**Kick-off memo: countertop stir-fry machine**

A chain of rice and noodle kitchens wants a countertop induction stir-fry machine with an open wok, so that one cook can mind several batches. The chain owns the machines, and its own technicians repair them. We plan 800 a year.

**Cooking**
- 5 kW induction heating from 220 V single phase.
- Batches up to 3 kg, with at least 5 litres below a safe fill line. The wok reaches 280 °C.
- Stirring takes up to 3 N m at the tool, at up to 75 rpm. All the food must be moved.
- Splashes must be kept off the cook.

**Place**
- It stands on a counter 700 mm deep, in a bay 600 mm wide, with 850 mm of free height. That covers everything that sticks out or opens.
- Two people carry it in: 35 kg at most.
- The air is steamy and greasy. Half a litre of spilled liquid must be caught clear of the electrics.

**Handling**
- One person lifts out the empty wok: 6 kg at most with its handles.
- Whatever stands in the way of emptying the wok moves with one hand, at 50 N or less, and stays where it is left.
- If the wok's handles move under power, they pass fixed parts at 25 mm or more (ISO 13854) and push with no more than 75 N.
- Parts that touch food come off daily without a spanner.
- After a motor change, nothing may need aligning.

**Cost**
Aim for a works cost of 900 dollars and no more than 30,000 dollars of dedicated tooling.

**Who makes it**
We are a catering-equipment maker with machining, sheet-metal, welding, finishing and assembly shops. Regular suppliers cover castings, forgings, pressings, extrusions, plastics, rubber, wire goods, glass, electronics and standard parts.

**Design reasoning**

**What the memo comes down to**

1. The supply gives 5,000 W / 220 V = 22.7 A, so I take 4 mm² cores and a 32 A breaker. Stirring needs 3 N m × 7.85 rad/s = 24 W at the tool. I use a 6 N m stall as the strength case.

**A wok that one person can lift**

2. The wok is a spherical bowl of 250 mm outside radius, 127 mm deep. Filled to 30 mm under the rim it holds π × 93.5² × (3 × 246.5 − 93.5) / 3 = 5.9 litres.
3. It is sand-cast iron, 3.5 mm thick: 2π × 248 × 125 × 3.5 mm³ at 7.2 g/cm³ is 4.9 kg. A 5 mm wall gives 7.0 kg and fails the limit. A spun steel bowl would need feet welded on; the casting brings its four lugs with it, and needs only a pattern and a core box.

**Reaching all the food**

4. The fill line has a radius of 193 mm. A central stirrer that long needs a drive over the middle of the wok, where the cook fills it. Instead the wok turns, and a smaller tool enters from the rear, 25° below level.
5. The tool has a blade that passes the wok at 2 mm and a four-pronged fork. A fixed scraper follows the wall at 2.5 mm, from radius 168 down to 92.
6. The stirrer has a 40 W, 50:1 worm gearmotor, rated 3 N m at 75 rpm. Its worm must reach 24/40 = 60 % efficiency. At stall the fork sees 6/0.051 = 118 N. The front 6001 bearing takes 118 × 266/42 = 750 N, against a static rating of about 2.4 kN.
7. The blade pushes with 3/0.094 = 32 N, at most 0.15 m from the wok's axis: 4.8 N m. A 1.2 N m gearmotor through 260:40 teeth gives 7.8 N m before losses, 7 N m rated, at 12 rpm. That leaves 2.2 N m for the scraper's drag, to be tested. At the 14 N m current limit the handles push with 14/0.237 = 59 N at their outer edge and 14/0.21 = 67 N at their roots.

**A head that must not climb**

8. A vertical lift would leave the head over the wok. A rear hinge swings it up 70°, and the lowest part over the wok, the scraper, then hangs about 120 mm above the rim. The wok must rise about 100 mm to clear its rests.
9. The head's weight holds it down with an estimated 4.3 N m, but the blade lifts it with 32 N × 0.343 m = 11 N m. So weight alone fails, and a pawl locks the head in a square notch. With a stall on the fork the tooth takes (118 × 0.352 − 4.3)/0.0516 = 720 N.
10. One lever does both jobs. Its first 10° lift the pawl, then it carries the head. Five ratchet notches, 14° apart, catch the raised head. This needs no lift motor and no gas spring, which serves the cost aim.

**A guard that stays put**

11. The splash band hangs inside the wok's rim, so it drips back into the food. It weighs an estimated 1.7 kg and needs 4.7 N m to hold. A counterweight would swing behind the machine, so I use a friction hinge. Five disc springs give 2,475 N on two bronze flanges: 0.16 × 2,475 × 0.0086 × 2 = 6.8 N m when greased. Two wing screws, put in from inside, hold the band on its arm, so that it comes off for washing. At 44 N on the grip, 0.27 m away, each takes 44 × 0.27/0.073 = 163 N.

**Spills above, 220 V below**

12. The seat ring overhangs a curb on the deck and leads liquid past gear and bearing into a pan. One 16 mm tube drains it into a slide-out tray of 0.6 litres. The hob plate roofs the live parts, and every hole in it is filled or lies under the sealed column. An 8 mm rim along the deck's rear edge keeps spills off fans and breaker. They run off at the front and sides, into a low spill tray in which the feet stand: 462 × 568 × 4.2 mm, or 1 litre beside the feet.
13. The 16-turn coil lies 11 mm from the wok, under a 4 mm glass-ceramic bowl. Two fans cool coil and inverter. The heat sink's 0.18 K/W turns an estimated 140 W into a 25 K rise.

**A motor change without alignment**

14. Slotted motor holes would need setting. The wok motor sits on a plate with four close 4.2 mm holes, under a 65 mm hatch. It slides 7.5 mm out of mesh and drops out with its pinion.

**Making it at 800 a year**

- Housing, head and brackets: stainless 304, laser cut and folded. Dies for each panel would use up the tooling aim. The skin is 1.2 mm; 2 mm on its 0.4 m² would add 2.5 kg.
- Seat ring and drip pan: spun.
- Tool rods, handles, lever: bent rod.
- Hinge shaft, guard axle, lever, scraper: stainless 420, hardened.
- Coil former: PBT-GF30 V0, the one injection mould, because its combs are too many to machine.
- Gears, hubs, spindle: turned; gears hobbed.
- Bought: motors, turntable bearing, pillow block, fans, 24 V supply, breaker, glass, winding, ferrites, sensors, feet.

**Leads**

- The stirrer's lead rises through the column, leaves it on the left, loops behind the lever and ends in an M12 plug.
- Coil and mains leads end in ring lugs, reached through notches in the air duct. Leads to the base have a spare loop, so the base can be laid aside.

**Order of assembly**

1. Weld deck, walls, column, head frame, tool and guard.
2. Thread the stirrer's lead, bolt the column to the deck and seal it.
3. Fit pan, glass, coil, bearing and ring gear to the hob plate.
4. Screw hob plate and walls under the deck; seal the seam.
5. Put the wok drive up through its hatch.
6. Build the base with its electrics, connect it and close it with nine screws.
7. Fit seat ring and wok, then head, guard hinge, pawl and lever.
8. Set the stop screw for the blade's gap, and the head switch to 0.5 mm. Stand the machine in its spill tray.

**Check against the memo**

- 5 kW, 220 V: designed for; heating to be tested. 280 °C: not shown; how hot coil former, silicone and turntable bearing get has to be worked out and measured.
- 3 kg, 5 litres: volume met, 5.9 litres; the fill line isn't marked in the model yet. Moving all of a full batch is missed, and still to be tested: above radius 168 mm nothing scrapes the wall. The scraper must reach up to the fill line, at 193 mm; its room beside the handles, and over the wok with the head up, has to be worked out.
- 3 N m, 75 rpm: missed by the drag of seal and bearings, as the motor is rated just 3 N m. It needs a motor with a higher rating; worm efficiency to be tested.
- Splashes: to be tested. The guard is open over 80° at the rear for the head, and has no switch: missed. It needs one that stops stirrer and wok when the band is lifted or taken off. It must see the band itself, not only its arm; its place, clear of the handles, and its lead have to be worked out. The model still lacks this and the other changes named in this list and under the weak spots, and can't be released without them.
- Width: met, about 530 mm over lever ball and handles, and 560 mm with the drip tray drawn out.
- Depth: met, 603 mm from handles to open guard; the cord brings it to about 690. Missed only while the grease filter is drawn out to the front. Does the chain accept that?
- Height: met, 736 mm with the guard open.
- Machine mass: estimated 29 kg with the spill tray, to be weighed.
- Wok: met, about 5.1 kg with handles.
- Hand forces: head (4.3 + 0.4)/0.246 = 19 N. Guard (4.7 + 6.8)/0.443 = 26 N greased, about 44 N dry. Estimates, to be tested. The guard's nut needs a turn as the bronze wears. The guard stays where it is left; the head sinks to the next notch, by up to 14°, so it misses that point. A friction disc on its shaft, braking only on the way down, must replace the ratchet notches, which would keep the lever from pushing the head down. It must stay between 4.3 and 50 × 0.246 = 12.3 N m, to be tested greased and dry: the guard's friction more than doubles between the two. The disc's one-way clutch and its room on the shaft have to be worked out.
- Handle gap: met only as drawn, about 27 mm at column, pillow block and scraper with the wok central, and still 25 mm when it sits hard over in its rests, which takes up to 1.5 mm. Nothing is left for the tolerances of casting, handles and column: they must be added up, and the handles shortened to suit. The handles rise at 57.5°: 4 mm longer, they would come 4 × cos 57.5° = 2.1 mm nearer to column and block, and miss the gap there. A scraper 3 mm nearer to them would miss it too.
- Handle push: 67 N by the sum above, but 2 × 7.8/0.21 = 74 N if the gears lost nothing. That is too near 75 N to call met: the current limit must be set from the measured push.
- Spill: met, 0.6 litres brimful for what runs down the wok, and 1 litre in the spill tray for what lands on the deck. Without the deck's rim this would run off at the rear, over fans and breaker, and without the tray onto the counter. Half a litre stands 2 mm deep in the tray, and is wiped out there with drip tray and filter drawn out. That takes a cloth on a flat slat, as the rails leave 29 mm, too low for an arm. The tray reaches 20 mm beyond the deck in front and 27 mm at the sides: whether a sudden half litre shoots past it, or over the deck's rim, is to be tested. What clings to the wok's underside drips into the glass bowl, clear of the electrics, and is wiped out there. Sealing against steam, grease and what runs off at the front and sides is to be tested.
- Food parts off by hand: missed in part. The wok lifts out, tool and scraper have a wing screw each, and the guard's band has two. The band drips into the food, so wiping it in place would miss the need. Its arm stays on, outside the band, and is wiped, but the arm's end and doubler lie inside the wok's rim and drip into the food too, as do the tool's coupling and the front of the head case. These must come off by hand, or a shield must lead their drips clear. The band's two screws add only 0.02 N m to the 4.7 N m.
- Motor change: met for the stirrer's motor, which centres on its spindle. Missed for the wok's: its pinion has to be set 0.5 mm above the motor's pilot, and needs a thrust washer there to fix its height. For the wok's motor the base must come off first, which is the price of a closed housing.
- Cost and tooling: not costed; both must be added up against 900 and 30,000 dollars before release. Laser-cut sheet, one mould, the hand-lifted head and standard bought parts serve them.

Weak spots still open: a hard lump under one prong bends it from about 205 × 21.2/158 = 28 N, well before the motor stalls. A stall wholly on the fork also takes its arm to about 260 MPa, past the yield of annealed 304.  The tool is quickly changed, but that doesn't cure it. A 9 mm arm would see 260 × (8/9)³ = 183 MPa; the prongs need thicker or harder rod, worked out for a stall on one tip, with their room in the wok.

design.py (build123d, millimetres) builds the pieces and their assembly, and ends with product, the parts list, where each made piece names the folder of its shop programs. Its other words: bodies: what moves as one, the first standing still; joins: how the copies of a body hold; joints: a tree, each at 0 in the pose drawn; after: joints that move first; holds_by: the pair that keeps a setting, or hand, or load; stops: copies that meet at the end of a range; couples: gears, screws, belts and cables; followers: pushed along until they touch; springs: their two ends; cables: drawn only; order: each copy with the way it comes from, and how far; show: about six seconds of the product at work; comes_out: pulls right out; in_place: wound, tied or threaded where it sits; carries: the load of its use; yearly: how many are made in a year; spec: the ratings, loads, sizes and flows of such a product; turn: leaves its place by turning; drives: what moves each axis; tools: tool points with their payload. Part 1 of 4:

FILE: design.py
"""Countertop induction stir-fry machine: 5 kW hob, turning cast-iron wok, hinged stirrer head and splash guard."""
from functools import cache
from math import acos, asin, atan2, cos, degrees, hypot, pi, radians, sin, sqrt, tan

from build123d import *


def polar(r, angle):
    return r * cos(radians(angle)), r * sin(radians(angle))


def turned_by(point, angle, shift=(0, 0)):
    c, s = polar(1, angle)
    return shift[0] + point[0] * c - point[1] * s, shift[1] + point[0] * s + point[1] * c


def grid(xs, ys):
    return [(x, y) for y in ys for x in xs]


def row(count, pitch, middle=0):
    return [middle + (k - (count - 1) / 2) * pitch for k in range(count)]


def moved(spots, by):
    return [(x + by[0], y + by[1]) for x, y in spots]


def on(spots, z, turn=Location()):
    return [Pos(x, y, z) * turn for x, y in spots]


# ---- Holes for metric screws
CLEAR = {3: 3.4, 4: 4.5, 5: 5.5, 6: 6.6}
PITCH = {3: 0.5, 4: 0.7, 5: 0.8, 6: 1, 8: 1.25, 10: 1.5}
CORE = {3: 2.5, 4: 3.3, 5: 4.2, 6: 5, 8: 6.8}
CLINCH_HOLE, STANDOFF_HOLE = 5.4, {3: 4.2, 4: 7.1}
CLOSE_HOLE, COARSE_HOLE, SUNK_HEAD = 4.2, 4.8, 9  # M4 screws that locate; ISO 273 coarse; ISO 10642 M4
WELD_NUT_HOLE = 12.5  # pilot of DIN 929 M10

# ---- Housing. x is 0 in the middle, y at the front edge, z on the counter.
WIDTH, DEPTH, DECK_Z, FOOT_H = 410, 530, 178, 35
HALF = WIDTH / 2
SKIN, BASE_T, HOB_T = 1.2, 1.5, 2
EDGE_BREAK = 0.2  # brushed off the cut edges of the sheets that hands meet; the small pieces are tumbled
POST_D, POST_H = 10, 20
HOB_Z = DECK_Z - SKIN - POST_H
WALL_TOP, FLOOR_Z = HOB_Z - HOB_T, FOOT_H + BASE_T
FLANGE, TOP_FLANGE, FLANGE_FROM, FLANGE_NOTCH = 18, 32, 24, 240  # the notch passes coil and drip pan
LEAN = 10
WOK_Y, DECK_HOLE = 205, 399
CURB_T, CURB_Z = 1.5, (175, 183)  # keeps what lies on the deck out of the housing
RIM_X, RIM_Y, RIM_L, RIM_H = HALF - 3.5, DEPTH - 3.5, 60, 8  # along the deck's rear edge, and so far round its corners
POSTS = grid((-180, 180), (60, 340, 490))
NUT_INSET = 11
FOOT_Y, FOOT_D = (34, 478), 50
SIDE_NUTS = (FOOT_Y[0], DEPTH / 2, FOOT_Y[1])  # beside the feet, so that the walls carry their load
FRONT_NUTS = grid((-120, 120), [NUT_INSET])  # beside the filter's way out
BASE_SCREWS = grid((NUT_INSET - HALF, HALF - NUT_INSET), SIDE_NUTS) + FRONT_NUTS + [(0, DEPTH - NUT_INSET)]
FEET = grid((-170, 170), FOOT_Y)
STIFFENER_T, STIFFENER_L, STIFFENER_Y, STIFFENER_H = 3, WIDTH - 5, (446, 526), 19
INTAKE_Y, SLOT_W = 205, 5
INTAKE = grid(row(12, 11), row(5, 43, INTAKE_Y))
FILTER, FILTER_TAB, FILTER_PLAY = (156, 240, 4), 40, 0.5  # slides out at the front
RAIL_T, RAIL_L, RAIL_FOOT, RAIL_LIP = 1, 140, 10, 8
FAN, FAN_T, FAN_HOLES, FAN_PILOT, FANS = 92, 25, 82.5, 4.3, grid((-113, 5), [91])  # 92 mm fan frame
FAN_SCREWS = [spot for x, z in FANS for spot in grid(row(2, FAN_HOLES, x), row(2, FAN_HOLES, z))]
BREAKER_AT, BREAKER_SCREWS = (108, 95), 52
CORD_AT, CORD_D = (166, 105), 13  # M20 x 1.5 gland
STOP_AT = (170, 105)  # 22 mm push button, in the left wall

# ---- Control panel, in the plane of the front panel: x across, y up the slope
PANEL = Plane((0, 0, FLOOR_Z), x_dir=(1, 0, 0), z_dir=(0, -cos(radians(LEAN)), sin(radians(LEAN))))
PANEL_MID, FASCIA, FASCIA_T, FILM_T, EMBOSS = 56, (348, 85), 0.3, 0.3, 0.4
KNOBS = grid(row(2, 244), [PANEL_MID])
KNOB_D, KNOB_SKIRT, KNOB_H, KNOB_Z = 38, 42, 17, 2
KNOB_BORE, KNOB_SET, KNOB_HOLE = 13, 8, 9
KEYS, KEY_D = grid(row(8, 21.6), [28]) + grid(row(2, 116), [PANEL_MID]), 14
LAMPS, LAMP_D, LENS_D = grid(row(10, 17), [84]), 12, 6
DIGITS = (50, 19)
FILM_RIMS, FILM_RIM_W = ((318, 78, 3), (176, 34, 9)), 2.4  # embossed round the whole panel and round the display: width, height, corner
BOARD_T, PANEL_BOARD, PANEL_GAP = 1.6, (300, 78), 12
PANEL_POSTS = grid((-143, 143), (24, 88)) + grid((-96, -38, 38, 96), [44])

# ---- Wok and turntable
WOK_R, WOK_T, WOK_CENTRE, WOK_RIM = 250, 3.5, 352, 229
WOK_TURN = -5
HANDLE_D, HANDLE_W, HANDLE_H, HANDLE_R, HANDLE_SLOPE = 8, 72, 42, 18, 57.5  # they pass the column at 25 even when the wok sits hard over
HANDLE_TAIL, HANDLE_FLAT, HANDLE_FLAT_T, RIVET_D = 9, 21, 0.4 * HANDLE_D, 4
HANDLE_OUT = sqrt((WOK_R + HANDLE_FLAT_T / 2) ** 2 - (HANDLE_W / 2) ** 2)
HANDLE_TWIST = degrees(atan2(HANDLE_W / 2, HANDLE_OUT))
SEAT_D, SEAT_T, SEAT_Z = 410, 1.5, 186
SEAT_BORE, SEAT_WALL = 358, 384
REST_R, REST_D, REST_GAP, REST_SPIGOT = 200.5, 9, 1.2, 4  # the gap lets the wok grow when hot
LUG_D, LUG_H, LUG_LEAD = (5, 15), 30, 2.5  # the lugs run so many degrees ahead of the rests that push them
RESTS = [polar(REST_R, 90 * k) for k in range(4)]
SLEW_D, SLEW_BORE, SLEW_RACE, SLEW_H, SLEW_STEP = 400, 360, 381, 10, 2
SLEW_SCREWS = [polar(195.5, a) for a in (45, 135, 225, 315)]
MODULE, GEAR_TEETH, PINION_TEETH, BACKLASH, GEAR_T = 1.5, 260, 40, 0.2, 4
GEAR_Z, GEAR_BORE, GEAR_SPIGOT = HOB_Z + SLEW_H, 356, (SLEW_BORE - 0.1, 2)
GEAR_SCREWS, SEAT_SCREWS = ([polar(185, first + 90 * k) for k in range(4)] for first in (0, 45))
SEAT_FLOOR, SEAM_GAP = GEAR_Z + GEAR_T + SEAT_T, 0.2
PINION_ANGLE, PINION_Z, PINION_W, PINION_HUB, PINION_SET = 60, WALL_TOP + 0.5, 5, (20, 11), 5
PINION_AT = turned_by((MODULE * (GEAR_TEETH + PINION_TEETH) / 2, 0), PINION_ANGLE, (0, WOK_Y))
WOK_MOTOR_SHAFT, WOK_MOTOR_PILOT, WOK_MOTOR_SCREWS = 8, (14, 3), grid((-28, 12), (-14, 14))
MOUNT_T, MOUNT_X, MOUNT_Y, MOUNT_SCREWS = 3, (-59, 44), (-31, 46), grid((-50, 35), (-23, 33))  # about the motor's shaft, y away from the wok
HATCH_D, HATCH_OFF = 65, 7.5  # the pinion slides so far out of mesh, and then drops through the hob plate

# ---- Drip pan: it takes what runs down the wok or over the glass, and drains into a tray under the housing
PAN_T, PAN_Z, PAN_BORE, PAN_WALL, PAN_D, HOB_HOLE = 0.8, 139, 296, 358, 374, 363
DRAIN_D, DRAIN_T, DRAIN_END, DRAIN = 16, 1, FOOT_H - 3, polar(166, 200)
TRAY, TRAY_T, TRAY_Y, TRAY_RAIL_L = (105, 240, 25), 0.8, 215, 100  # holds 0.6 litres and slides out at the left
TRAY_LIP, TRAY_PLAY, TRAY_PULL = 8, 1.2, (15, 12)  # the pull: above the rim, and outward
SPILL, SPILL_T, SPILL_Y = (464, 570, 5), 0.8, 265  # the feet stand in it; it holds 1 litre, and the drip tray slides out over its rim

# ---- Induction heater: shells about the centre of the wok's sphere
GLASS_R, GLASS_T, GLASS_D, BEAD_T = 254, 4, 310, 2
COIL_WIRE, COIL_PITCH, COIL_SLOTS, COIL_FROM = 4.6, 6, 18, 24  # 28 uH and 1.6 ohm with the wok: 56 A at 5 kW
EYE_R, EYE_ANGLE, EYE_D, EYE_BOSS = 75, 190, 8, (12, 7)  # the wok sensor looks up between two turns, at the hottest ring
TURNS = [r for r in range(COIL_FROM, COIL_FROM + COIL_SLOTS * COIL_PITCH, COIL_PITCH) if abs(r - EYE_R) > COIL_PITCH]
EYE = polar(EYE_R, EYE_ANGLE)
COIL_SENSOR_ANGLE, CUT_OUT_ANGLE, SENSOR_R, SENSOR_WEB = EYE_ANGLE - 6, EYE_ANGLE + 6, 94, (70, 113)
FORMER_R, FORMER_T, FORMER_RINGS, SPOKES, SPOKE_W = 265.5, 3, (7, 30, 131, 146), 9, 19
RIB_T, RIB_H, COMB_W, FERRITE_SPAN, FERRITE, POCKET_H = 1.3, 5.5, 7, (40, 125), (15, 5), 2.5
EAR_R, EAR_W, EAR_ANGLES, COIL_POST_H = 193, 24, (90, 210, 330), 30
EARS = [polar(EAR_R, a) for a in EAR_ANGLES]
EAR_Z = HOB_Z - COIL_POST_H
SPOKE_ANGLES = [EAR_ANGLES[0] + 360 * k / SPOKES for k in range(SPOKES)]
COIL_START, COIL_END, CROSSOVER = SPOKE_ANGLES[0] + 20, SPOKE_ANGLES[0] - 20, 60  # over the first spoke each turn steps out to the next slot

# ---- Power parts on the base plate
BOARD_POST_H = 10
BOARD_Z = FOOT_H + BOARD_POST_H
INVERTER, INVERTER_AT, INVERTER_POSTS = (168, 190), (16, 403), grid((-50, 76), (-87, 87))
DRIVER, DRIVER_AT, DRIVER_POSTS = (100, 76), (-130, 265), grid((-45, 45), (-33, 33))
SINK_X, SINK_Y, SINK_BASE = -70, (345, 495), 10
FINS, FIN_T, FIN_PITCH, FIN_H = 22, 0.8, 4.5, 75  # 0.5 m2, 0.18 K/W in the left fan's air: 140 W leave the junctions under 130 C
SINK_H = (FINS - 1) * FIN_PITCH + FIN_T
SINK_SCREWS = grid([SINK_X - SINK_BASE / 2], (360, 480))
CHIP_Z, PAD_T, SINK_THREADS = 69, 0.3, {4: 10, 3: 6.5}
BRIDGE_Y, IGBT_Y, SINK_NTC = 475, (396, 370), (383, 95)
LEG_X, LEG_HOLE = 2.7, 1.5
IGBT_LEGS, BRIDGE_LEGS = list(zip((9, 13, 9), row(3, 5.45))), grid([9], (-12.5, -2.5, 5, 12.5))  # TO-247 and GBJ, formed out from the sink's face
DUCT_T, DUCT_X, DUCT_ROOF, DUCT_FOOT, DUCT_FOOT_END = 1, (-157, -62, 86, 104), 116, 15, 425
DUCT_SCREWS = grid([DUCT_X[0] - 9], (360, 410)) + grid([DUCT_X[-1] + 9], (360, 410))
DUCT_NOTCH = 16  # passes a ring lug and a straight driver
SUPPLY, SUPPLY_AT, SUPPLY_SCREWS = (97, 159, 30), (134, 190), grid([0], (-39, 39))
TERMINAL_AT, TERMINAL_SCREWS = (152, 410), grid((-24, 24), [0])
EARTH_AT, REAR_EARTH, HOB_EARTH = (152, 365), (166, 60), (147, 490)
TERMINALS, MOTOR_CABLE = grid(row(3, 12), row(2, 13)), 4
INVERTER_PLUGS = {"live": (58, 82), "neutral": (72, 66), "supply": (72, 50), "coil start": (-63, -17), "coil end": (12, -17), "control": (66, -71)}
INVERTER_TERMINALS = [INVERTER_PLUGS[plug] for plug in ("live", "neutral", "coil start", "coil end")]  # M4
DRIVER_PLUGS = {"supply": (-30, -31), "stop": (-43, -14), "head": (-44, 18), "stirrer": (-28, 31), "wok": (-4, 31), "left fan": (14, 32), "right fan": (26, 32),
                "inverter": (44, 19), "sink": (44, 4.5), "coil": (44, -5), "pan": (44, -16), "display": (28, -32)}
DISPLAY_PLUG = (-105, 81)

HINGE_Y, HINGE_Z, SHAFT_D, HEAD_OPEN = 498, 270, 12, 70
BLOCK_X, BLOCK_H, BLOCK_HOLES, BLOCK_FOOT, BLOCK_L, BLOCK_D = 68, 19, 56, 6.5, 71, 38  # KP001 pillow block
COLUMN_W, COLUMN_Y, COLUMN_T, PLATE_T, TOP_T, TOP_REAR = 140, (470, 522), 2, 6, 8, 40
COLUMN_TOP = HINGE_Z - BLOCK_H
COLUMN_SCREWS, CABLE_HOLE = grid((-52, 52), (481, 511)), ((0, 496), 20)
BLOCK_SCREWS = grid((-BLOCK_X, BLOCK_X), row(2, BLOCK_HOLES, HINGE_Y))
COLUMN_GLAND, COLUMN_BEAD = (504, 216), 2  # M12 gland
CHEEK_X, CHEEK_T, STOP_Y, STOP_DROP = 30, 6, HINGE_Y - 21, 7
CHEEK_WAIST, CHEEK_THROAT = 5, (30, 26)  # hollowed for the handles: ahead of the hinge, radius
CHEEK_HUB, SWITCH_GAP, LEAD_IN = (20, 12), 0.5, 0.4
CHEEK_PINS = row(2, 2 * CHEEK_X - CHEEK_T - CHEEK_HUB[1])
SHAFT_LEFT, PIN_D, DRIVE_PIN = -150, 4, 5

# ---- Lever and latch. The lever turns on the shaft: its first 10 degrees lift the pawl, and then it carries the head
ARM_X, ARM_T, ARM_EYE, PAWL_T, TRIP_T, LATCH_GAP = -137, 6, 13, 6, 5, 0.25
PAWL_X = ARM_X - LATCH_GAP - PAWL_T
TRIP_X, LATCH_PIN = PAWL_X - LATCH_GAP - TRIP_T, ARM_X + ARM_T + CHEEK_HUB[1] / 2
SECTOR_T, SECTOR_R = 4, 54
SECTOR_X = PAWL_X + (PAWL_T - SECTOR_T) / 2
HUB_X, HUB_D, HUB_FLANGE = (-165, ARM_X - LATCH_GAP), 18, (20, 4)
LEVER_D, LEVER_SEAT, LEVER_PLAY = 10, 14, 10
LEVER_PIN = HUB_X[0] + LEVER_SEAT / 2
LEVER = [(HUB_X[0] + LEVER_SEAT, 0, 0), (-240, 0, 0, 20), (-254, -86, -69, 30), (-277, -232, -83)]  # the ball passes the wok's handles at 30
LEVER_BALL, GRIP_BALL, BALL_THREAD = 25, 32, 11
PIVOT_R, PIVOT_ANGLE, PIVOT_D, PIVOT_L, PIVOT_THREAD = 64, 122, 8, 12, (6, 9)
PAWL_PIVOT, PAWL_AIM, PAWL_LIFT, PAWL_BOSS = polar(PIVOT_R, PIVOT_ANGLE), -6, 12, 7.5
TOOTH, TOOTH_TIP, NOTCH_PLAY, NOTCHES, RAMP = (29.5, 34.5), -1, 1, 6, 37
LOCK_PLAY = 0.5  # behind the tooth, in the notch that locks the head down
TRIP_LAW, TRIP_R = ((-1, -2), (5, 5.6), (LEVER_PLAY, 10)), 73  # degrees of the lever and of the pawl: steep at first, so that 0.3 N m keep the pawl up
ANCHOR_D, PAWL_ANCHOR, ARM_ANCHOR, SPRING_X = 3, (36, 9), polar(17, PIVOT_ANGLE), ARM_X + ARM_T + 4.5
SPRING_WIRE, SPRING_D, SPRING_COILS, SPRING_FREE = 0.8, 7, 24, 31  # pulls 8 to 11 N
PAWL_STOP = turned_by((11, PAWL_BOSS + PIN_D / 2), PAWL_AIM + PAWL_LIFT, PAWL_PIVOT)

# ---- Head: about a point ahead of the hinge, and tilted; "ahead" runs along -y, "above" along z
TILT, HEAD_REACH = 25, 18
COVER_W, COVER_AHEAD, COVER_ABOVE = 138, (14, 139), (57, 110)
CASE_T, CASE_X, CASE_AHEAD, CASE_ABOVE = 2, (SKIN - COVER_W / 2, 54), (COVER_AHEAD[0] + SKIN, 154), (42, 103)
HOOD_W, HOOD_AHEAD, HOOD_ABOVE, LEDGE_AHEAD = 12, (24, 111), (70, 100), (24, 76)
COVER_SCREWS, REAR_SCREW, HEAD_SOCKET, SOCKET_D = [(-85, 75), (-112, 75)], (42, 59), (-46, 78), 16  # M12 connector
BAFFLE_AHEAD, BAFFLE_GAP = 134, 0.2
AXIS_X, AXIS_ABOVE, NOSE = 10, 83, 126
HOLDER, HOLDER_AHEAD, HOLDER_DEPTH, SCRAPER_X, SCRAPER_ABOVE, SCRAPER_D = (14, 20), 32, 17, 84, 47, 8
HOLDER_X = (CASE_X[1], SCRAPER_X + 12)
DIMPLE_D, DIMPLE_AT, DRILL_POINT = 6.5, 3.8, 59  # the seat of its wing screw's cone: its rim, across and from the axis
SCRAPER_GAP, SCRAPER_ENDS = 2.5, ((168, 80), (92, 126))  # radius and angle on the wok
SCRAPER_DROP, SCRAPER_KNEE = 74, (182, 64, 228)  # ahead; radius, angle and height: it stands off the rim, 27 from the path of the handles

# ---- Stirrer drive: z runs ahead along the stirrer's axis
BEARING = (12, 28, 8)  # 6001
SEAL = (12, 22, 7)
HOUSING_D, HOUSING_FROM, SPIGOT_D, SPIGOT_H = 46, 66, 20, 1.8
END_FLOAT = 0.2
BEARINGS = (HOUSING_FROM + END_FLOAT, 108)
SEAL_AT = BEARINGS[1] + BEARING[2] + 1
NOSE_SCREWS = [polar(18.5, a) for a in (30, 150, 270)]
PLATE_SCREWS = [polar(18.5, a) for a in (90, 210, 330)]
MOTOR_SCREWS, MOTOR_PLATE_T = [polar(30, a) for a in (30, 150, 270)], 3
SPINDLE, SPINDLE_SHOULDER, TAIL_D, TAIL_TO, TAIL_FLAT, CENTRE_HOLE = (38, 160), 15, 10, 64, 4, 3

# ---- Stirring tool, about the same axis
COUPLING, COUPLING_D, COLLAR_FROM, COLLAR_D, COUPLING_PIN, TOOL_SCREW = (131, 200), 24, 183, 31, 148, 193
COUPLING_GROOVE = (157, 1.6, 23)  # from, width, diameter
SHANK_D, SHANK_FROM, ARM_D, ROD_D, ARM_AT, TOOL_TURN = 10, 166, 8, 6, 220, 3
SHANK_FIT, SHANK_FLAT, FLAT_W = SHANK_D - 0.04, 3.8, 6  # Weldon flat
PRONG, PRONG_PITCH = [(65, 0, 226), (57, 0, 295, 250), (33, 35, 377)], 16.6  # the outer tip passes the wok at 5
BLADE_T, BLADE_GAP, BLADE_AHEAD = 1.5, 2, (298, 356)  # the edge is drawn in to clear the wok's bottom

# ---- Guard, as it lies when shut. It turns on an axle that is fixed to the column, in line with the head's shaft
GUARD_OPEN, GUARD_SHUT, GUARD_TRAVEL = 44, 3, 90
GUARD_RANGE = [GUARD_SHUT - GUARD_OPEN, GUARD_SHUT - GUARD_OPEN + GUARD_TRAVEL]
BAND_R, BAND_T, BAND_H, BAND_Y, BAND_Z, BAND_GAP, BAND_CORNERS = 181, 1.5, 120, 218, 199, 80, (6, 25)
GRIP_ANGLE, GRIP_DOWN, GRIP_L, STEM_D = -43, 19, 53, 8
GUARD_ARM_D, SLEEVE_D = 14, 18
GUARD_ARM_UP, GUARD_ARM_SEAT = 28, (42, 28)  # it rises over the wok's handles, and lies on the doubler between these angles
DOUBLER_T, DOUBLER_H, DOUBLER_ANGLE = 4, 42, 28  # spreads the arm's load into the band
BAND_SCREW_SPOTS = ((24.5, 113), (45.5, 85))  # angle and height on the band, above and below the arm
AXLE_BLOCK_W, SHAFT_BUSH, AXLE_ROOT, AXLE_FLANGE, JOURNAL_D = 20, (14, 8), 11.5, (19, 5), 10  # bush and root share one bore
AXLE_BLOCK_X = row(2, AXLE_BLOCK_W, BLOCK_X)
SHAFT_RIGHT, AXLE_PIN = AXLE_BLOCK_X[0] + SHAFT_BUSH[1] - 0.5, AXLE_BLOCK_X[1] - AXLE_ROOT / 2
COLLAR = (20, 8)
BUSH, BUSH_FLANGE, BUSH_RUB, BUSH_RECESS = (12, 6), 2, 14, 0.3  # the flange rubs from BUSH_RUB outward
SLEEVE_X, SLEEVE_L, ARM_SOCKET_AT = 121, 34.5, 21.5
SLEEVE_BORE, SLOT_AT, STOP_SLOT, DRIFT_D = BUSH[0], 10.5, DRIVE_PIN + 1, 3
COLLAR_FACES = (SLEEVE_X - BUSH_FLANGE, SLEEVE_X + SLEEVE_L + BUSH_FLANGE)
KEYWAYS, KEYWAY, DOG = (COLLAR_FACES[0] - COLLAR[1] / 2, COLLAR_FACES[1] + COLLAR[1] / 2), (7.6, 3.6, 3), (3.5, 2.5)  # keyway: length, width, floor's radius
COLLAR_SCREW_L = 12
# Five discs in series give 2475 N over 1.9 of travel, 15 MPa on the bronze flanges: 6.8 N m of friction when greased (0.16) and 15 when dry (0.35), against 4.7 N m of weight
DISC_COUNT, DISC, DISC_T, DISC_CONE, NUT_D, WASHER, RELIEF = 5, (10.2, 20), 1.25, 0.125, 8, (8.4, 16, 1.6), (6, 2)
DISC_H = DISC_T + DISC_CONE
AXLE_STEP, WASHER_X = COLLAR_FACES[0] - COLLAR[1] - DISC_COUNT * DISC_H, COLLAR_FACES[1] + COLLAR[1]
JOURNAL_END, AXLE_END = WASHER_X - RELIEF[1], WASHER_X + 12.5

# ---- Frames
UP = (Align.CENTER, Align.CENTER, Align.MIN)
ALONG_X, TO_LEFT, TO_REAR, TO_FRONT, FLIP = Rot(0, 90, 0), Rot(0, -90, 0), Rot(-90, 0, 0), Rot(90, 0, 0), Rot(180, 0, 0)
FRONT = PANEL.location
HOB = Pos(0, WOK_Y, 0)
SPHERE = HOB * Pos(0, 0, WOK_CENTRE)
WOK = SPHERE * Rot(0, 0, WOK_TURN)
HANDLES = [Rot(0, 0, a) * Rot(0, 180 - HANDLE_SLOPE, 0) * Pos(0, 0, HANDLE_OUT) * Rot(0, 0, 90) for a in (0, 180)]
HANDLE_EARS = [Pos(side * HANDLE_W / 2, 0, 0) * Rot(0, side * HANDLE_TWIST, 0) for side in (-1, 1)]
RIVETS = [handle * ear * Pos(0, 0, HANDLE_FLAT_T / 2) for handle in HANDLES for ear in HANDLE_EARS]
MOUNT = Pos(*PINION_AT, WALL_TOP) * Rot(0, 0, PINION_ANGLE - 90)
WOK_MOTOR = MOUNT * Pos(0, 0, -MOUNT_T)
HINGE = Pos(0, HINGE_Y, HINGE_Z)
ON_SHAFT = HINGE * ALONG_X
HEAD = HINGE * Pos(0, -HEAD_REACH, 0) * Rot(TILT, 0, 0)
AXIS = HEAD * Pos(AXIS_X, 0, AXIS_ABOVE) * TO_FRONT
TOOL = AXIS * Rot(0, 0, TOOL_TURN)
GUARD = HINGE * Rot(-GUARD_OPEN, 0, 0)
SLEEVE = ON_SHAFT * Pos(0, 0, SLEEVE_X) * Rot(0, 0, 90 + GUARD_RANGE[0])
BAND = GUARD * Pos(0, BAND_Y - HINGE_Y, BAND_Z - HINGE_Z)
GRIP = BAND * Rot(0, 0, GRIP_ANGLE) * Pos(BAND_R + BAND_T, 0, BAND_H - GRIP_DOWN) * ALONG_X
BAND_SCREWS = [Rot(0, 0, angle) * Pos(BAND_R - 0.08, 0, z) * TO_LEFT for angle, z in BAND_SCREW_SPOTS]  # in the band's frame; their flat heads span its curve
WOK_INSIDE = (AXIS.inverse() * SPHERE).position


# ---- Features. A corner is (x, y), or (x, y, radius) where it is rounded.
def outline(corners):
    face = Face(Wire.make_polygon([c[:2] for c in corners]))
    for x, y, radius in (c for c in corners if len(c) == 3):
        face = face.fillet_2d(radius, [face.vertices().sort_by_distance((x, y, 0))[0]])
    return face


def oblong(xs, ys, *radius):
    return [(x, y, *radius) for x, y in ((xs[0], ys[0]), (xs[1], ys[0]), (xs[1], ys[1]), (xs[0], ys[1]))]


def folded(line, t):
    """The section of a sheet along its middle line, with an inside radius of one thickness."""
    ways = [(Vector(b) - Vector(a)).normalized() for a, b in zip(line, line[1:])]
    sides = {1: [], -1: []}
    for point, before, after in zip(line, ways[:1] + ways, ways + ways[-1:]):
        out = Vector(0, 0, 1).cross(before + after) * (t / 2 / (1 + before.dot(after)))
        turn = before.cross(after).Z
        for side, corners in sides.items():
            p = Vector(point) + out * side
            corners.append((p.X, p.Y) if abs(turn) < 1e-6 else (p.X, p.Y, t if turn * side > 0 else 2 * t))
    return sides[1] + sides[-1][::-1]


def slab(plane, corners, start, end, mode=Mode.ADD):
    """Extrudes an outline between two distances from a plane."""
    extrude(plane.offset(start) * outline(corners), amount=end - start, dir=plane.z_dir, mode=mode)


def spun(corners):
    """Revolves a half section (radius, z) about z."""
    revolve(Plane.XZ * outline(corners), Axis.Z)


def pegs(plane, spots, d, start, end, mode=Mode.ADD):
    with Locations([plane.location * Pos(*spot, min(start, end)) for spot in spots]):
        Cylinder(d / 2, abs(end - start), align=UP, mode=mode)


def holes(plane, spots, d, start, end):
    pegs(plane, spots, d, start, end, Mode.SUBTRACT)


def tapped(plane, spots, d, start, end):
    """Blind threads, drilled three pitches deeper."""
    holes(plane, spots, d, start, end)
    holes(plane, spots, CORE[d], start, end + (3 if end > start else -3) * PITCH[d])


def slots(plane, spots, length, width, start, end, angle=0):
    with BuildSketch(plane.offset(start)) as field:
        with Locations(spots):
            SlotOverall(length, width, rotation=angle)
    extrude(field.sketch, amount=end - start, mode=Mode.SUBTRACT)


def break_edges(sheet, t, size, seams=()):
    """Chamfers the square edges along both faces of a sheet, but not inside the upright seams at these (x, y). A size of 0 gives the piece as the laser cuts it."""
    if size:
        normals = {}
        for face in sheet.faces():
            for edge in face.edges():
                normals.setdefault(edge, []).append(face.normal_at(edge @ 0.5))
        square = [edge for edge, pair in normals.items() if abs(pair[0].dot(pair[-1])) < 0.5 and abs(edge.length - t) > 0.01]
        chamfer([edge for edge in square if all(hypot(edge.center().X - x, edge.center().Y - y) > t / 2 for x, y in seams)], size)


def bent(points):
    """The centre line of a rod through (x, y, z), with a bend's radius as the fourth number."""
    edges, here = [], Vector(points[0])
    for a, b, c in zip(points, points[1:], points[2:]):
        corner = Vector(b[:3])
        before, after = (corner - Vector(a[:3])).normalized(), (Vector(c[:3]) - corner).normalized()
        leg = b[3] * tan(radians(before.get_angle(after)) / 2)
        edges += [Edge.make_line(here, corner - before * leg), Edge.make_tangent_arc(corner - before * leg, before, corner + after * leg)]
        here = corner + after * leg
    return Wire(edges + [Edge.make_line(here, points[-1])])


def rod(points, d):
    path = bent(points)
    with BuildSketch(Plane(path @ 0, z_dir=path % 0)) as section:
        Circle(d / 2)
    sweep(section.sketch, path)


def bowl_section(inner, outer, start, end):
    """Half the section of a spherical shell under the origin, between two distances from the axis."""
    spot = lambda r, x: (x, -sqrt(r * r - x * x))
    with BuildSketch() as section:
        with BuildLine():
            for r in (inner, outer):
                ThreePointArc(*(spot(r, x) for x in (start, (start + end) / 2, end)))
            for x in (start, end):
                Line(spot(inner, x), spot(outer, x))
        make_face()
    return section.sketch


def depth_at(radius, r):
    """The height of a sphere's underside about the origin, at a distance from the axis."""
    return -sqrt(radius ** 2 - r * r)


def dished(bore, wall, rim, height, t):
    """Half the section of a spun ring: floor, wall and flange. The floor's top is at 0; inside radii are two thicknesses."""
    return [(bore / 2, 0), (wall / 2, 0, 2 * t), (wall / 2, height, 3 * t), (rim / 2, height), (rim / 2, height - t), (wall / 2 + t, height - t, 2 * t), (wall / 2 + t, -t, 3 * t), (bore / 2, -t)]


def led_in(d, start, end):
    """The side of a bore, with a chamfer at each mouth."""
    return [(d / 2 + LEAD_IN, start), (d / 2, start + LEAD_IN), (d / 2, end - LEAD_IN), (d / 2 + LEAD_IN, end)]


def gear_section(teeth):
    """20 degree involute teeth, the first on +x."""
    pitch, involute = MODULE * teeth / 2, lambda a: tan(a) - a
    radii = (pitch - 1.25 * MODULE, pitch, pitch + MODULE)
    half = lambda r: degrees((pi * MODULE / 2 - BACKLASH) / 2 / pitch + involute(radians(20)) - involute(acos(min(1, pitch * cos(radians(20)) / r))))
    edges = []
    for k in range(teeth):
        rise, fall = ([polar(r, 360 * k / teeth + side * half(r)) for r in radii] for side in (-1, 1))
        edges += [Edge.make_three_point_arc(*rise), Edge.make_line(rise[2], fall[2]), Edge.make_three_point_arc(*fall[::-1]),
                  Edge.make_line(fall[0], polar(radii[0], 360 * (k + 1) / teeth - half(radii[0])))]
    return Face(Wire(edges))


XY, YZ, ZX = Plane.XY, Plane.YZ, Plane((0, 0, 0), x_dir=(1, 0, 0), z_dir=(0, -1, 0))  # ZX: (x, z), distances toward the front
CENTRE = [(0, 0)]


# ================================================================ Housing
def make_deck(edge=EDGE_BREAK):
    """The four corners are welded shut and ground; drawn as folded"""
    mid, bend = DECK_Z - SKIN / 2, 2 * SKIN
    with BuildPart() as deck:
        slab(ZX, folded([(SKIN / 2 - HALF, WALL_TOP), (SKIN / 2 - HALF, mid), (HALF - SKIN / 2, mid), (HALF - SKIN / 2, WALL_TOP)], SKIN), bend + 0.6 - DEPTH, -bend - 0.6)
        slab(YZ, folded([(SKIN / 2, WALL_TOP), (SKIN / 2, mid), (DEPTH - SKIN / 2, mid), (DEPTH - SKIN / 2, WALL_TOP)], SKIN), bend + 0.6 - HALF, HALF - bend - 0.6)
        lip = (WALL_TOP, DECK_Z - bend - 0.6)
        for y in (0, DEPTH - SKIN):
            slab(ZX, oblong((-HALF, HALF), lip), -y - SKIN, -y)
        for x in (-HALF, HALF - SKIN):
            slab(YZ, oblong((SKIN + 0.2, DEPTH - SKIN - 0.2), lip), x, x + SKIN)
        break_edges(deck, SKIN, edge, grid(row(2, WIDTH - 2 * SKIN), (SKIN, DEPTH - SKIN)))
        holes(XY, [(0, WOK_Y)], DECK_HOLE, DECK_Z - SKIN, DECK_Z)
        holes(XY, COLUMN_SCREWS, CLEAR[6], DECK_Z - SKIN, DECK_Z)
        holes(XY, [CABLE_HOLE[0]], CABLE_HOLE[1], DECK_Z - SKIN, DECK_Z)
    return deck.part


def make_stiffener():
    t, top = STIFFENER_T, DECK_Z - SKIN
    front, rear = STIFFENER_Y[0] + t / 2, STIFFENER_Y[1] - t / 2
    with BuildPart() as channel:
        slab(YZ, folded([(front, top - STIFFENER_H), (front, top - t / 2), (rear, top - t / 2), (rear, top - STIFFENER_H)], t), -STIFFENER_L / 2, STIFFENER_L / 2)
        holes(XY, COLUMN_SCREWS, CLEAR[6], top - t, top)
        holes(XY, [CABLE_HOLE[0]], CABLE_HOLE[1], top - t, top)
        holes(XY, POSTS[-2:], POST_D + 4, top - t, top)
    return channel.part


def make_curb():
    r = DECK_HOLE / 2 - CURB_T
    with BuildPart() as curb:
        revolve(Plane.XZ * outline(oblong((r, r + CURB_T), (0, CURB_Z[1] - CURB_Z[0]))), Axis.Z, 360 - degrees(SEAM_GAP / r))
    return curb.part


def make_deck_rim(edge=EDGE_BREAK):
    """Keeps what lies on the deck from running down over fans and breaker."""
    with BuildPart() as rim:
        slab(XY, folded([(-RIM_X, RIM_Y - RIM_L), (-RIM_X, RIM_Y), (RIM_X, RIM_Y), (RIM_X, RIM_Y - RIM_L)], SKIN), 0, RIM_H)
        break_edges(rim, SKIN, edge)
    return rim.part


def behind_panel(z, depth):
    return depth / cos(radians(LEAN)) + (z - FLOOR_Z) * tan(radians(LEAN))


LOW, HIGH = FLOOR_Z + SKIN / 2, WALL_TOP - SKIN / 2


def make_right_side(edge=EDGE_BREAK):
    x, low, high = HALF - SKIN / 2, FLOOR_Z + 3, WALL_TOP - 3
    with BuildPart() as side:
        slab(ZX, folded([(HALF - FLANGE, LOW), (x, LOW), (x, HIGH), (HALF - TOP_FLANGE, HIGH)], SKIN), FLANGE + 1 - DEPTH, -FLANGE_FROM)
        slab(YZ, [(behind_panel(low, SKIN), low), (DEPTH - SKIN, low), (DEPTH - SKIN, high), (behind_panel(high, SKIN), high)], HALF - SKIN, HALF)
        break_edges(side, SKIN, edge)
        holes(XY, [p for p in POSTS if p[0] > 0], CLEAR[5], WALL_TOP - SKIN, WALL_TOP)
        slab(XY, oblong((0, HALF - FLANGE), row(2, FLANGE_NOTCH, WOK_Y), 5), WALL_TOP - SKIN, WALL_TOP, Mode.SUBTRACT)
        holes(XY, grid([HALF - NUT_INSET], SIDE_NUTS), CLINCH_HOLE, FLOOR_Z, FLOOR_Z + SKIN)
    return side.part


def make_left_side(edge=EDGE_BREAK):
    right = make_right_side(edge)
    with BuildPart() as side:
        add(right)
        mirror(about=YZ, mode=Mode.REPLACE)
        holes(YZ, [STOP_AT], 22.3, -HALF, SKIN - HALF)
    return side.part


PANEL_HOLES = ((KEYS, KEY_D + 1), (KNOBS, KNOB_HOLE), (LAMPS, LENS_D))
PANEL_WINDOW = oblong(row(2, DIGITS[0] + 1), row(2, DIGITS[1] + 1, PANEL_MID), 0.5)
FASCIA_EDGE = oblong(row(2, FASCIA[0]), row(2, FASCIA[1], PANEL_MID), 0.5)


def panel_openings(start, end):
    for spots, d in PANEL_HOLES:
        holes(PANEL, spots, d, start, end)
    slab(PANEL, PANEL_WINDOW, start, end, Mode.SUBTRACT)


def make_front_panel(edge=EDGE_BREAK):
    with BuildPart() as panel:
        slab(YZ, folded([(FLANGE, LOW), (behind_panel(LOW, SKIN / 2), LOW), (behind_panel(HIGH, SKIN / 2), HIGH), (4, HIGH)], SKIN), -HALF, HALF)
        break_edges(panel, SKIN, edge)
        panel_openings(-SKIN, 0)
        holes(PANEL, PANEL_POSTS, STANDOFF_HOLE[3], -SKIN, 0)
        holes(XY, FRONT_NUTS, CLINCH_HOLE, FLOOR_Z, FLOOR_Z + SKIN)
    return panel.part


def make_fascia():
    """The overlay's spacer, with adhesive on both faces."""
    with BuildPart() as fascia:
        slab(PANEL, FASCIA_EDGE, 0, FASCIA_T)
        panel_openings(0, FASCIA_T)
    return fascia.part


def emboss(z, mode=Mode.ADD):
    for spots, d in ((KEYS, KEY_D), (LAMPS, LAMP_D)):
        with Locations(on(spots, z)):
            Cone(d / 2 + EMBOSS, d / 2, EMBOSS, align=UP, mode=mode)
    for width, height, corner in FILM_RIMS:
        edge = lambda inset, up: Pos(0, PANEL_MID, z + up) * outline(oblong(row(2, width - 2 * inset), row(2, height - 2 * inset), corner - inset))
        outer, inner = (Solid.make_loft([edge(inset, up).outer_wire() for inset, up in ends]) for ends in (((0, 0), (EMBOSS, EMBOSS)), ((FILM_RIM_W, 0), (FILM_RIM_W - EMBOSS, EMBOSS))))
        add(outer - inner, mode=mode)


def make_face_film():
    """It closes the fascia's openings: lamps and digits shine through it, and the keys are pressed through its embossed pads."""
    with BuildPart() as film:
        slab(XY, FASCIA_EDGE, 0, FILM_T)
        emboss(FILM_T)
        emboss(0, Mode.SUBTRACT)
        holes(XY, KNOBS, KNOB_HOLE, 0, FILM_T)
    return film.part


def make_rear_panel(edge=EDGE_BREAK):
    y, through = DEPTH - SKIN / 2, (-DEPTH, SKIN - DEPTH)
    with BuildPart() as panel:
        slab(YZ, folded([(DEPTH - FLANGE, LOW), (y, LOW), (y, HIGH), (DEPTH - FLANGE, HIGH)], SKIN), -HALF, HALF)
        for x, z in FANS:
            for up in row(10, 8):
                slots(ZX, [(x, z + up)], round(2 * sqrt((FAN / 2 - 2) ** 2 - up ** 2)), SLOT_W, *through)
        break_edges(panel, SKIN, edge)
        holes(ZX, FAN_SCREWS, CLEAR[5], *through)
        holes(ZX, grid([BREAKER_AT[0]], row(2, BREAKER_SCREWS, BREAKER_AT[1])), CLEAR[3], *through)
        slab(ZX, oblong(row(2, 29, BREAKER_AT[0]), row(2, 31, BREAKER_AT[1]), 1), *through, Mode.SUBTRACT)
        holes(ZX, [CORD_AT], 20.3, *through)
        holes(ZX, [REAR_EARTH], 4, *through)
        holes(XY, [(0, DEPTH - NUT_INSET)], CLINCH_HOLE, FLOOR_Z, FLOOR_Z + SKIN)
    return panel.part


BOARD_POSTS = moved(INVERTER_POSTS, INVERTER_AT) + moved(DRIVER_POSTS, DRIVER_AT)
TERMINAL_NUTS = moved(TERMINAL_SCREWS, TERMINAL_AT)


def make_base_plate(edge=EDGE_BREAK):
    through = (FOOT_H, FLOOR_Z)
    with BuildPart() as base:
        slab(XY, oblong(row(2, WIDTH - 5), (2.5, DEPTH - 2.5), 3), *through)
        break_edges(base, BASE_T, edge)
        slots(XY, INTAKE, 36, SLOT_W, *through, 90)
        holes(XY, BASE_SCREWS + SINK_SCREWS + DUCT_SCREWS, CLEAR[4], *through)
        holes(XY, moved(SUPPLY_SCREWS, SUPPLY_AT), CLEAR[3], *through)
        holes(XY, FEET, WELD_NUT_HOLE, *through)
        holes(XY, moved([DRAIN], (0, WOK_Y)), DRAIN_D + 2, *through)
        holes(XY, BOARD_POSTS, STANDOFF_HOLE[3], *through)
        holes(XY, TERMINAL_NUTS, CLINCH_HOLE, *through)
        holes(XY, [EARTH_AT], 4, *through)
    return base.part


def slide_rail(length):
    """Lies along y; what it carries runs at x = 0."""
    t, drop = RAIL_T, FILTER[2] + FILTER_PLAY
    with BuildPart() as rail:
        slab(ZX, folded([(RAIL_FOOT, -t / 2), (t / 2, -t / 2), (t / 2, -drop - t / 2), (-RAIL_LIP, -drop - t / 2)], t), -length / 2, length / 2)
    return rail.part


def make_filter_rail():
    return slide_rail(RAIL_L)


def make_tray_rail():
    return slide_rail(TRAY_RAIL_L)


def make_drip_tray(edge=EDGE_BREAK):
    """Its lips ride on the rails, under the drain's end; its tall end is the pull, and stops on the left wall. The four corners are welded shut; drawn as folded"""
    (width, length, height), t, bend = TRAY, TRAY_T, 2 * TRAY_T + 0.6
    y, rim, pull = (length - t) / 2, height - t / 2, height + TRAY_PULL[0]
    with BuildPart() as tray:
        slab(YZ, folded([(-length / 2 - TRAY_LIP, rim), (-y, rim), (-y, t / 2), (y, t / 2), (y, rim), (length / 2 + TRAY_LIP, rim)], t), bend, width - bend)
        slab(ZX, folded([(-TRAY_PULL[1], pull), (t / 2, pull), (t / 2, t / 2), (width - t / 2, t / 2), (width - t / 2, height)], t), bend - length / 2, length / 2 - bend)
        for x in (0, width - t):
            slab(YZ, oblong(row(2, length), (bend, height - bend)), x, x + t)
        for side in (-y, y):
            slab(ZX, oblong((t + 0.2, width - t - 0.2), (bend, height - bend)), side - t / 2, side + t / 2)
        break_edges(tray, t, edge, grid((t, width - t), row(2, length - 2 * t)))
    return tray.part


def make_spill_tray(edge=EDGE_BREAK):
    """The machine stands in it, and it catches what runs off the deck. The four corners are welded shut; drawn as folded"""
    (width, length, height), t, bend = SPILL, SPILL_T, 2 * SPILL_T + 0.6
    x, y = (width - t) / 2, (length - t) / 2
    with BuildPart() as tray:
        slab(YZ, folded([(-y, height), (-y, t / 2), (y, t / 2), (y, height)], t), bend - width / 2, width / 2 - bend)
        slab(ZX, folded([(-x, height), (-x, t / 2), (x, t / 2), (x, height)], t), bend - length / 2, length / 2 - bend)
        for side in (-1, 1):
            slab(YZ, oblong(row(2, length), (bend, height)), side * x - t / 2, side * x + t / 2)
            slab(ZX, oblong(row(2, width - 2 * t - 0.4), (bend, height)), side * y - t / 2, side * y + t / 2)
        break_edges(tray, t, edge, grid(row(2, width - 2 * t), row(2, length - 2 * t)))
    return tray.part


def make_hob_plate():
    """It roofs the live parts, and every hole in it is filled. The clinch nuts' holes, for the motor's mount, and the close hole, for the bearing's screw beside the pinion, fix the gears' centres; the bearing's other three are coarse."""
    through, (near, *far) = (WALL_TOP, HOB_Z), moved(SLEW_SCREWS, (0, WOK_Y))
    with BuildPart() as plate:
        slab(XY, oblong(row(2, WIDTH - 4), (2, DEPTH - 2), 3), *through)
        holes(XY, [(0, WOK_Y)], HOB_HOLE, *through)
        holes(XY, [CABLE_HOLE[0]], CABLE_HOLE[1], *through)
        holes(XY, POSTS, CLEAR[5], *through)
        holes(XY, [near], CLOSE_HOLE, *through)
        holes(XY, far, COARSE_HOLE, *through)
        holes(XY, moved(EARS, (0, WOK_Y)), STANDOFF_HOLE[4], *through)
        holes(XY, [HOB_EARTH], 4, *through)
        holes(Plane(MOUNT), [(0, HATCH_OFF)], HATCH_D, 0, HOB_T)
        holes(Plane(MOUNT), MOUNT_SCREWS, CLINCH_HOLE, 0, HOB_T)
    return plate.part


def make_motor_mount():
    """It shuts the hatch in the hob plate, on a smear of non-setting sealant. Motor and pinion come out with it, through the base."""
    with BuildPart() as mount:
        slab(XY, oblong(MOUNT_X, MOUNT_Y, 14), 0, MOUNT_T)
        holes(XY, CENTRE, WOK_MOTOR_PILOT[0] + 0.2, 0, MOUNT_T)
        holes(XY, MOUNT_SCREWS, CLOSE_HOLE, 0, MOUNT_T)
        with Locations(on(WOK_MOTOR_SCREWS, MOUNT_T)):
            CounterSinkHole(CLEAR[4] / 2, SUNK_HEAD / 2, MOUNT_T, 90)
    return mount.part


PAN_SECTION = (PAN_BORE, PAN_WALL, PAN_D, HOB_Z + PAN_T - PAN_Z, PAN_T)


def make_drip_pan():
    """Its flange is bedded in silicone on the hob plate; the glass is sealed to its floor."""
    with BuildPart() as pan:
        spun(dished(*PAN_SECTION))
        holes(XY, [DRAIN], DRAIN_D, -PAN_T, 0)
    return pan.part


def make_drain_tube():
    with BuildPart() as tube:
        spun(oblong((DRAIN_D / 2 - DRAIN_T, DRAIN_D / 2), (0, PAN_Z - DRAIN_END)))
    return tube.part


KNOB_SECTION = [(KNOB_D / 2 - 1, KNOB_H), (KNOB_D / 2, KNOB_H - 1), (KNOB_D / 2, 4), (KNOB_SKIRT / 2, 2), (KNOB_SKIRT / 2, 0)]


def make_knob():
    with BuildPart() as knob:
        spun([(0, KNOB_H), *KNOB_SECTION, (0, 0)])
        holes(XY, CENTRE, 6, 0, KNOB_BORE)  # for a 6 mm D-shaft
        holes(ZX, [(0, KNOB_SET)], 4, 0, 12)
        holes(ZX, [(0, KNOB_SET)], CLEAR[4], 12, KNOB_D / 2)
    return knob.part


def board(size, posts, *more):
    """more: (spots, diameter) of holes for large leads and lugs."""
    with BuildPart() as blank:
        slab(XY, oblong(row(2, size[0]), row(2, size[1])), 0, BOARD_T)
        for spots, d in ((posts, 3.2), *more):
            holes(XY, spots, d, 0, BOARD_T)
    return blank.part


def make_display_board():
    encoder_lugs = grid([x for x, _ in KNOBS], row(2, 11.2))  # EC11
    return board(PANEL_BOARD, moved(PANEL_POSTS, (0, -PANEL_MID)), (encoder_lugs, 2.8))


IGBT_PADS = [moved(IGBT_LEGS, (SINK_X - INVERTER_AT[0], y - INVERTER_AT[1])) for y in IGBT_Y]
BRIDGE_PADS = moved(BRIDGE_LEGS, (SINK_X - INVERTER_AT[0], BRIDGE_Y - INVERTER_AT[1]))

def make_inverter_board():
    return board(INVERTER, INVERTER_POSTS, (INVERTER_TERMINALS, 4.3), (sum(IGBT_PADS, BRIDGE_PADS), LEG_HOLE))


def make_drive_board():
    return board(DRIVER, DRIVER_POSTS)


CHIP_SCREWS = grid((BRIDGE_Y, *IGBT_Y), [CHIP_Z])


def make_heat_sink():
    with BuildPart() as sink:
        slab(XY, oblong((SINK_X - SINK_BASE, SINK_X), SINK_Y), FLOOR_Z, FLOOR_Z + SINK_H)
        with Locations(on([(SINK_X - SINK_BASE - FIN_H / 2, sum(SINK_Y) / 2)], FLOOR_Z + SINK_H / 2)), Locations([(0, 0, z) for z in row(FINS, FIN_PITCH)]):
            Box(FIN_H, SINK_Y[1] - SINK_Y[0], FIN_T)
        tapped(XY, SINK_SCREWS, 4, FLOOR_Z, FLOOR_Z + SINK_THREADS[4])
        tapped(YZ, CHIP_SCREWS + [SINK_NTC], 3, SINK_X, SINK_X - SINK_THREADS[3])
    return sink.part


def make_air_duct():
    """Leads the left fan's air through the fins and the right fan's over the capacitors, and covers the inverter. Its roof is notched over the four screw terminals, so they are wired with it in place."""
    (left, step, eaves, right), floor, top = DUCT_X, FLOOR_Z + DUCT_T / 2, FLOOR_Z + SINK_H + 2
    front, roof = -SINK_Y[0], row(2, 2 * DUCT_T, DUCT_ROOF)
    live, neutral, start, end = moved(INVERTER_TERMINALS, INVERTER_AT)
    with BuildPart() as duct:
        slab(ZX, folded([(left, floor + 4), (left, top), (step, top), (step, DUCT_ROOF), (eaves, DUCT_ROOF)], DUCT_T), FAN_T + 4 - DEPTH, front)
        slab(ZX, folded([(left - DUCT_FOOT, floor), (left, floor), (left, floor + 8)], DUCT_T), -DUCT_FOOT_END, front)
        slab(ZX, folded([(eaves - 4, DUCT_ROOF), (right, DUCT_ROOF), (right, floor), (right + DUCT_FOOT, floor)], DUCT_T), -DUCT_FOOT_END, front)
        holes(XY, DUCT_SCREWS, CLINCH_HOLE, FLOOR_Z, FLOOR_Z + DUCT_T)
        for x, y in (start, end):
            slots(XY, [(x, SINK_Y[0])], 2 * (y - SINK_Y[0]) + DUCT_NOTCH, DUCT_NOTCH, *roof, 90)
        slab(XY, oblong((live[0] - DUCT_NOTCH / 2, right), (neutral[1] - DUCT_NOTCH / 2, DEPTH), 4), *roof, Mode.SUBTRACT)
    return duct.part


# ================================================================ Heater, turntable and wok
def former_section(reach):
    """A dish that runs out into a flat rim at the height of the ears."""
    z, outer = EAR_Z - WOK_CENTRE, FORMER_R + FORMER_T
    knee, heel = (sqrt(FORMER_R ** 2 - z * z), z), (sqrt(outer ** 2 - (z - FORMER_T) ** 2), z - FORMER_T)
    with BuildSketch(Plane.XZ) as section:
        with BuildLine():
            RadiusArc((0, -FORMER_R), knee, -FORMER_R)
            Polyline(knee, (reach, z), (reach, z - FORMER_T), heel)
            RadiusArc(heel, (0, -outer), outer)
            Line((0, -outer), (0, -FORMER_R))
        make_face()
    return section.sketch


def under_coil(radius, thickness, start, end, width):
    with BuildPart() as bar:
        revolve(Plane.XZ.rotated((0, 0, -30)) * bowl_section(radius, radius + thickness, start, end), Axis.Z, 60)
        slab(XY, oblong((0, end + 1), row(2, width)), -2 * radius, 0, Mode.INTERSECT)
    return bar.part


def comb():
    """The ribs on one spoke, one on each side of every turn, with a degree of draft."""
    low, high = -FORMER_R - FORMER_T, depth_at(FORMER_R - RIB_H, FORMER_RINGS[2])
    lean = (high - low) * tan(radians(1))
    with BuildPart() as ribs:
        with BuildSketch(Plane.XZ.rotated((0, 0, -15))) as section:
            for r in sorted({turn + side * COIL_PITCH / 2 for turn in TURNS for side in (-1, 1)}):
                root, tip = depth_at(FORMER_R + 1, r), depth_at(FORMER_R - RIB_H, r)
                Polygon((r - RIB_T / 2, root), (r + RIB_T / 2, root), (r + RIB_T / 2 - 0.12, tip), (r - RIB_T / 2 + 0.12, tip), align=None)
        revolve(section.sketch, Axis.Z, 30)
        slab(YZ, [(-COMB_W / 2, low), (COMB_W / 2, low), (COMB_W / 2 - lean, high), (lean - COMB_W / 2, high)], 0, FORMER_RINGS[3], Mode.INTERSECT)
    return ribs.part


def ferrite_pockets():
    (start, end), under = FERRITE_SPAN, FORMER_R + FORMER_T
    with BuildPart() as pockets:
        revolve(Plane.XZ.rotated((0, 0, SPOKE_ANGLES[0] + 180 / SPOKES)) * bowl_section(under - 1, under + POCKET_H, FORMER_RINGS[1], FORMER_RINGS[2]), Axis.Z)
        with BuildSketch():
            with PolarLocations((start + end) / 2, SPOKES, SPOKE_ANGLES[0]):
                Rectangle(end - start + 5, SPOKE_W)
                Rectangle(end - start + 2, FERRITE[0] + 0.6, mode=Mode.SUBTRACT)
        extrude(amount=-2 * FORMER_R, mode=Mode.INTERSECT)
    return pockets.part


EYE_Z = depth_at(FORMER_R + FORMER_T / 2, EYE_R)


def former_moulding():
    """Combs hold the turns, pockets the ferrites; a web between two spokes parts the sensors from the winding."""
    _, hub, inner, rim = FORMER_RINGS
    ribs, pockets, (boss, below) = comb(), ferrite_pockets(), EYE_BOSS
    with BuildPart() as former:
        revolve(former_section(EAR_R + EAR_W), Axis.Z)
        with BuildSketch():
            Circle(rim)
            Circle(inner, mode=Mode.SUBTRACT)
            Circle(hub)
            with PolarLocations((inner + hub) / 2, SPOKES, SPOKE_ANGLES[0]):
                Rectangle(inner - hub + 10, SPOKE_W)
            Polygon(*[polar(r, EYE_ANGLE + side * 180 / SPOKES) for r, side in zip((*SENSOR_WEB, *SENSOR_WEB[::-1]), (-1, -1, 1, 1))], align=None)
            for angle in EAR_ANGLES:
                SlotArc(Edge.make_line(polar(rim - 2, angle), polar(EAR_R, angle)), EAR_W)
            with Locations(EARS):
                Circle(CLEAR[4] / 2, mode=Mode.SUBTRACT)
            with Locations(polar(TURNS[0], COIL_START)):
                Circle(COIL_WIRE / 2 + 1, mode=Mode.SUBTRACT)
        extrude(amount=-2 * FORMER_R, mode=Mode.INTERSECT)
        add([pockets, *(Rot(0, 0, angle) * ribs for angle in SPOKE_ANGLES[1:])])
        for turn, height in ((Location(), RIB_H), (FLIP, below)):
            with Locations(Pos(*EYE, EYE_Z) * turn):
                Cone(boss / 2, boss / 2 - 0.15, height, align=UP)
        holes(XY, [EYE], EYE_D + 0.1, -2 * FORMER_R, 0)
    return former.part


def make_coil_former():
    moulding = former_moulding()
    with BuildPart() as former:
        add(moulding)
        holes(XY, CENTRE, 2 * FORMER_RINGS[0], -2 * FORMER_R, 0)
    return former.part


GEAR_PILOT = [(GEAR_SPIGOT[0] / 2 - 0.5, -GEAR_SPIGOT[1]), (GEAR_SPIGOT[0] / 2, 0.5 - GEAR_SPIGOT[1]), (GEAR_SPIGOT[0] / 2, 0)]


def make_ring_gear():
    """Its spigot centres it in the bearing, and sheds drips into the pan. It is bedded in silicone, and nothing is welded to it."""
    with BuildPart() as gear:
        extrude(gear_section(GEAR_TEETH), amount=GEAR_T, dir=(0, 0, 1))
        spun([(0, -GEAR_SPIGOT[1]), *GEAR_PILOT, (0, 0)])
        holes(XY, CENTRE, GEAR_BORE, -GEAR_SPIGOT[1], GEAR_T)
        holes(XY, SEAT_SCREWS, CLEAR[4], 0, GEAR_T)
        with Locations(on(GEAR_SCREWS, GEAR_T)):
            CounterSinkHole(CLEAR[4] / 2, SUNK_HEAD / 2, GEAR_T, 90)
    return gear.part


def make_pinion():
    with BuildPart() as pinion:
        extrude(XY.offset(PINION_HUB[1]) * gear_section(PINION_TEETH), amount=PINION_W, dir=(0, 0, 1))
        pegs(XY, CENTRE, PINION_HUB[0], 0, PINION_HUB[1])
        holes(XY, CENTRE, WOK_MOTOR_SHAFT, 0, PINION_HUB[1] + PINION_W)
        holes(YZ, [(0, PINION_SET)], 4, 0, PINION_HUB[0])
    return pinion.part


SEAT_SECTION = (SEAT_BORE, SEAT_WALL, SEAT_D, SEAT_Z - SEAT_FLOOR, SEAT_T)


def make_seat_ring():
    """The wok's lugs stand on its flange at any angle; its wall leads spills past gear and bearing."""
    with BuildPart() as ring:
        spun(dished(*SEAT_SECTION))
        break_edges(ring, SEAT_T, EDGE_BREAK)
        holes(XY, SEAT_SCREWS, CLEAR[4], -SEAT_T, 0)
        holes(XY.offset(SEAT_Z - SEAT_FLOOR), RESTS, REST_SPIGOT + 0.1, -2 * SEAT_T, 0)
    return ring.part


REST_SECTION = [(r, round(WOK_CENTRE + depth_at(WOK_R + REST_GAP, REST_R - r) - SEAT_Z, 1)) for r in (0.3, REST_D / 2)]


def make_wok_rest():
    """Its cone leads the bowl to the middle and turns a lug aside; its side pushes the lug round."""
    with BuildPart() as rest:
        spun([(0, REST_SECTION[0][1]), *REST_SECTION, (REST_D / 2, 0), (0, 0)])
        pegs(XY, CENTRE, REST_SPIGOT, -SEAT_T, 0)
    return rest.part


def wok_section():
    z, inner = WOK_RIM - WOK_CENTRE, WOK_R - WOK_T
    lip, edge = (sqrt(inner ** 2 - z * z), z), (sqrt(WOK_R ** 2 - z * z), z)
    with BuildSketch(Plane.XZ) as section:
        with BuildLine():
            RadiusArc((0, -inner), lip, -inner)
            Line(lip, edge)
            RadiusArc(edge, (0, -WOK_R), WOK_R)
            Line((0, -WOK_R), (0, -inner))
        make_face()
    return section.sketch


def wok_casting(section, stock=0):
    with BuildPart() as casting:
        with Locations(on(RESTS, SEAT_Z - WOK_CENTRE - stock)):
            Cone(LUG_D[0] / 2, LUG_D[1] / 2, LUG_H + stock, align=UP)
        Sphere(WOK_R - 1, mode=Mode.SUBTRACT)
        revolve(section, Axis.Z)
    return casting.part


def make_wok():
    """Holds 6 litres when filled to 30 under the rim. Its inside is polished, and its lugs are ground in a fixture that seats in the bowl, so that it runs true under the blade."""
    casting = wok_casting(wok_section())
    with BuildPart() as wok:
        add(casting)
        for rivet in RIVETS:
            holes(Plane(rivet), CENTRE, RIVET_D + 0.1, -10, 0)
    return wok.part


def handle_path(start):
    x = HANDLE_W / 2
    return [(-x, start, 0), (-x, HANDLE_H, 0, HANDLE_R), (x, HANDLE_H, 0, HANDLE_R), (x, start, 0)]


def make_wok_handle():
    flat_end = HANDLE_FLAT - HANDLE_TAIL
    round_from = flat_end + 1.2 * HANDLE_D
    with BuildPart() as handle:
        rod(handle_path(round_from), HANDLE_D)
        for ear in HANDLE_EARS:
            across = Plane(ear * TO_REAR)
            with BuildSketch(across.offset(flat_end)) as flat:
                Rectangle(1.96 * HANDLE_D, HANDLE_FLAT_T)
            extrude(flat.sketch, amount=-HANDLE_FLAT)
            with BuildSketch(across.offset(round_from)) as full:
                Circle(HANDLE_D / 2)
            loft([flat.sketch, full.sketch])
            holes(Plane(ear), CENTRE, RIVET_D + 0.1, -HANDLE_D, HANDLE_D)
    return handle.part
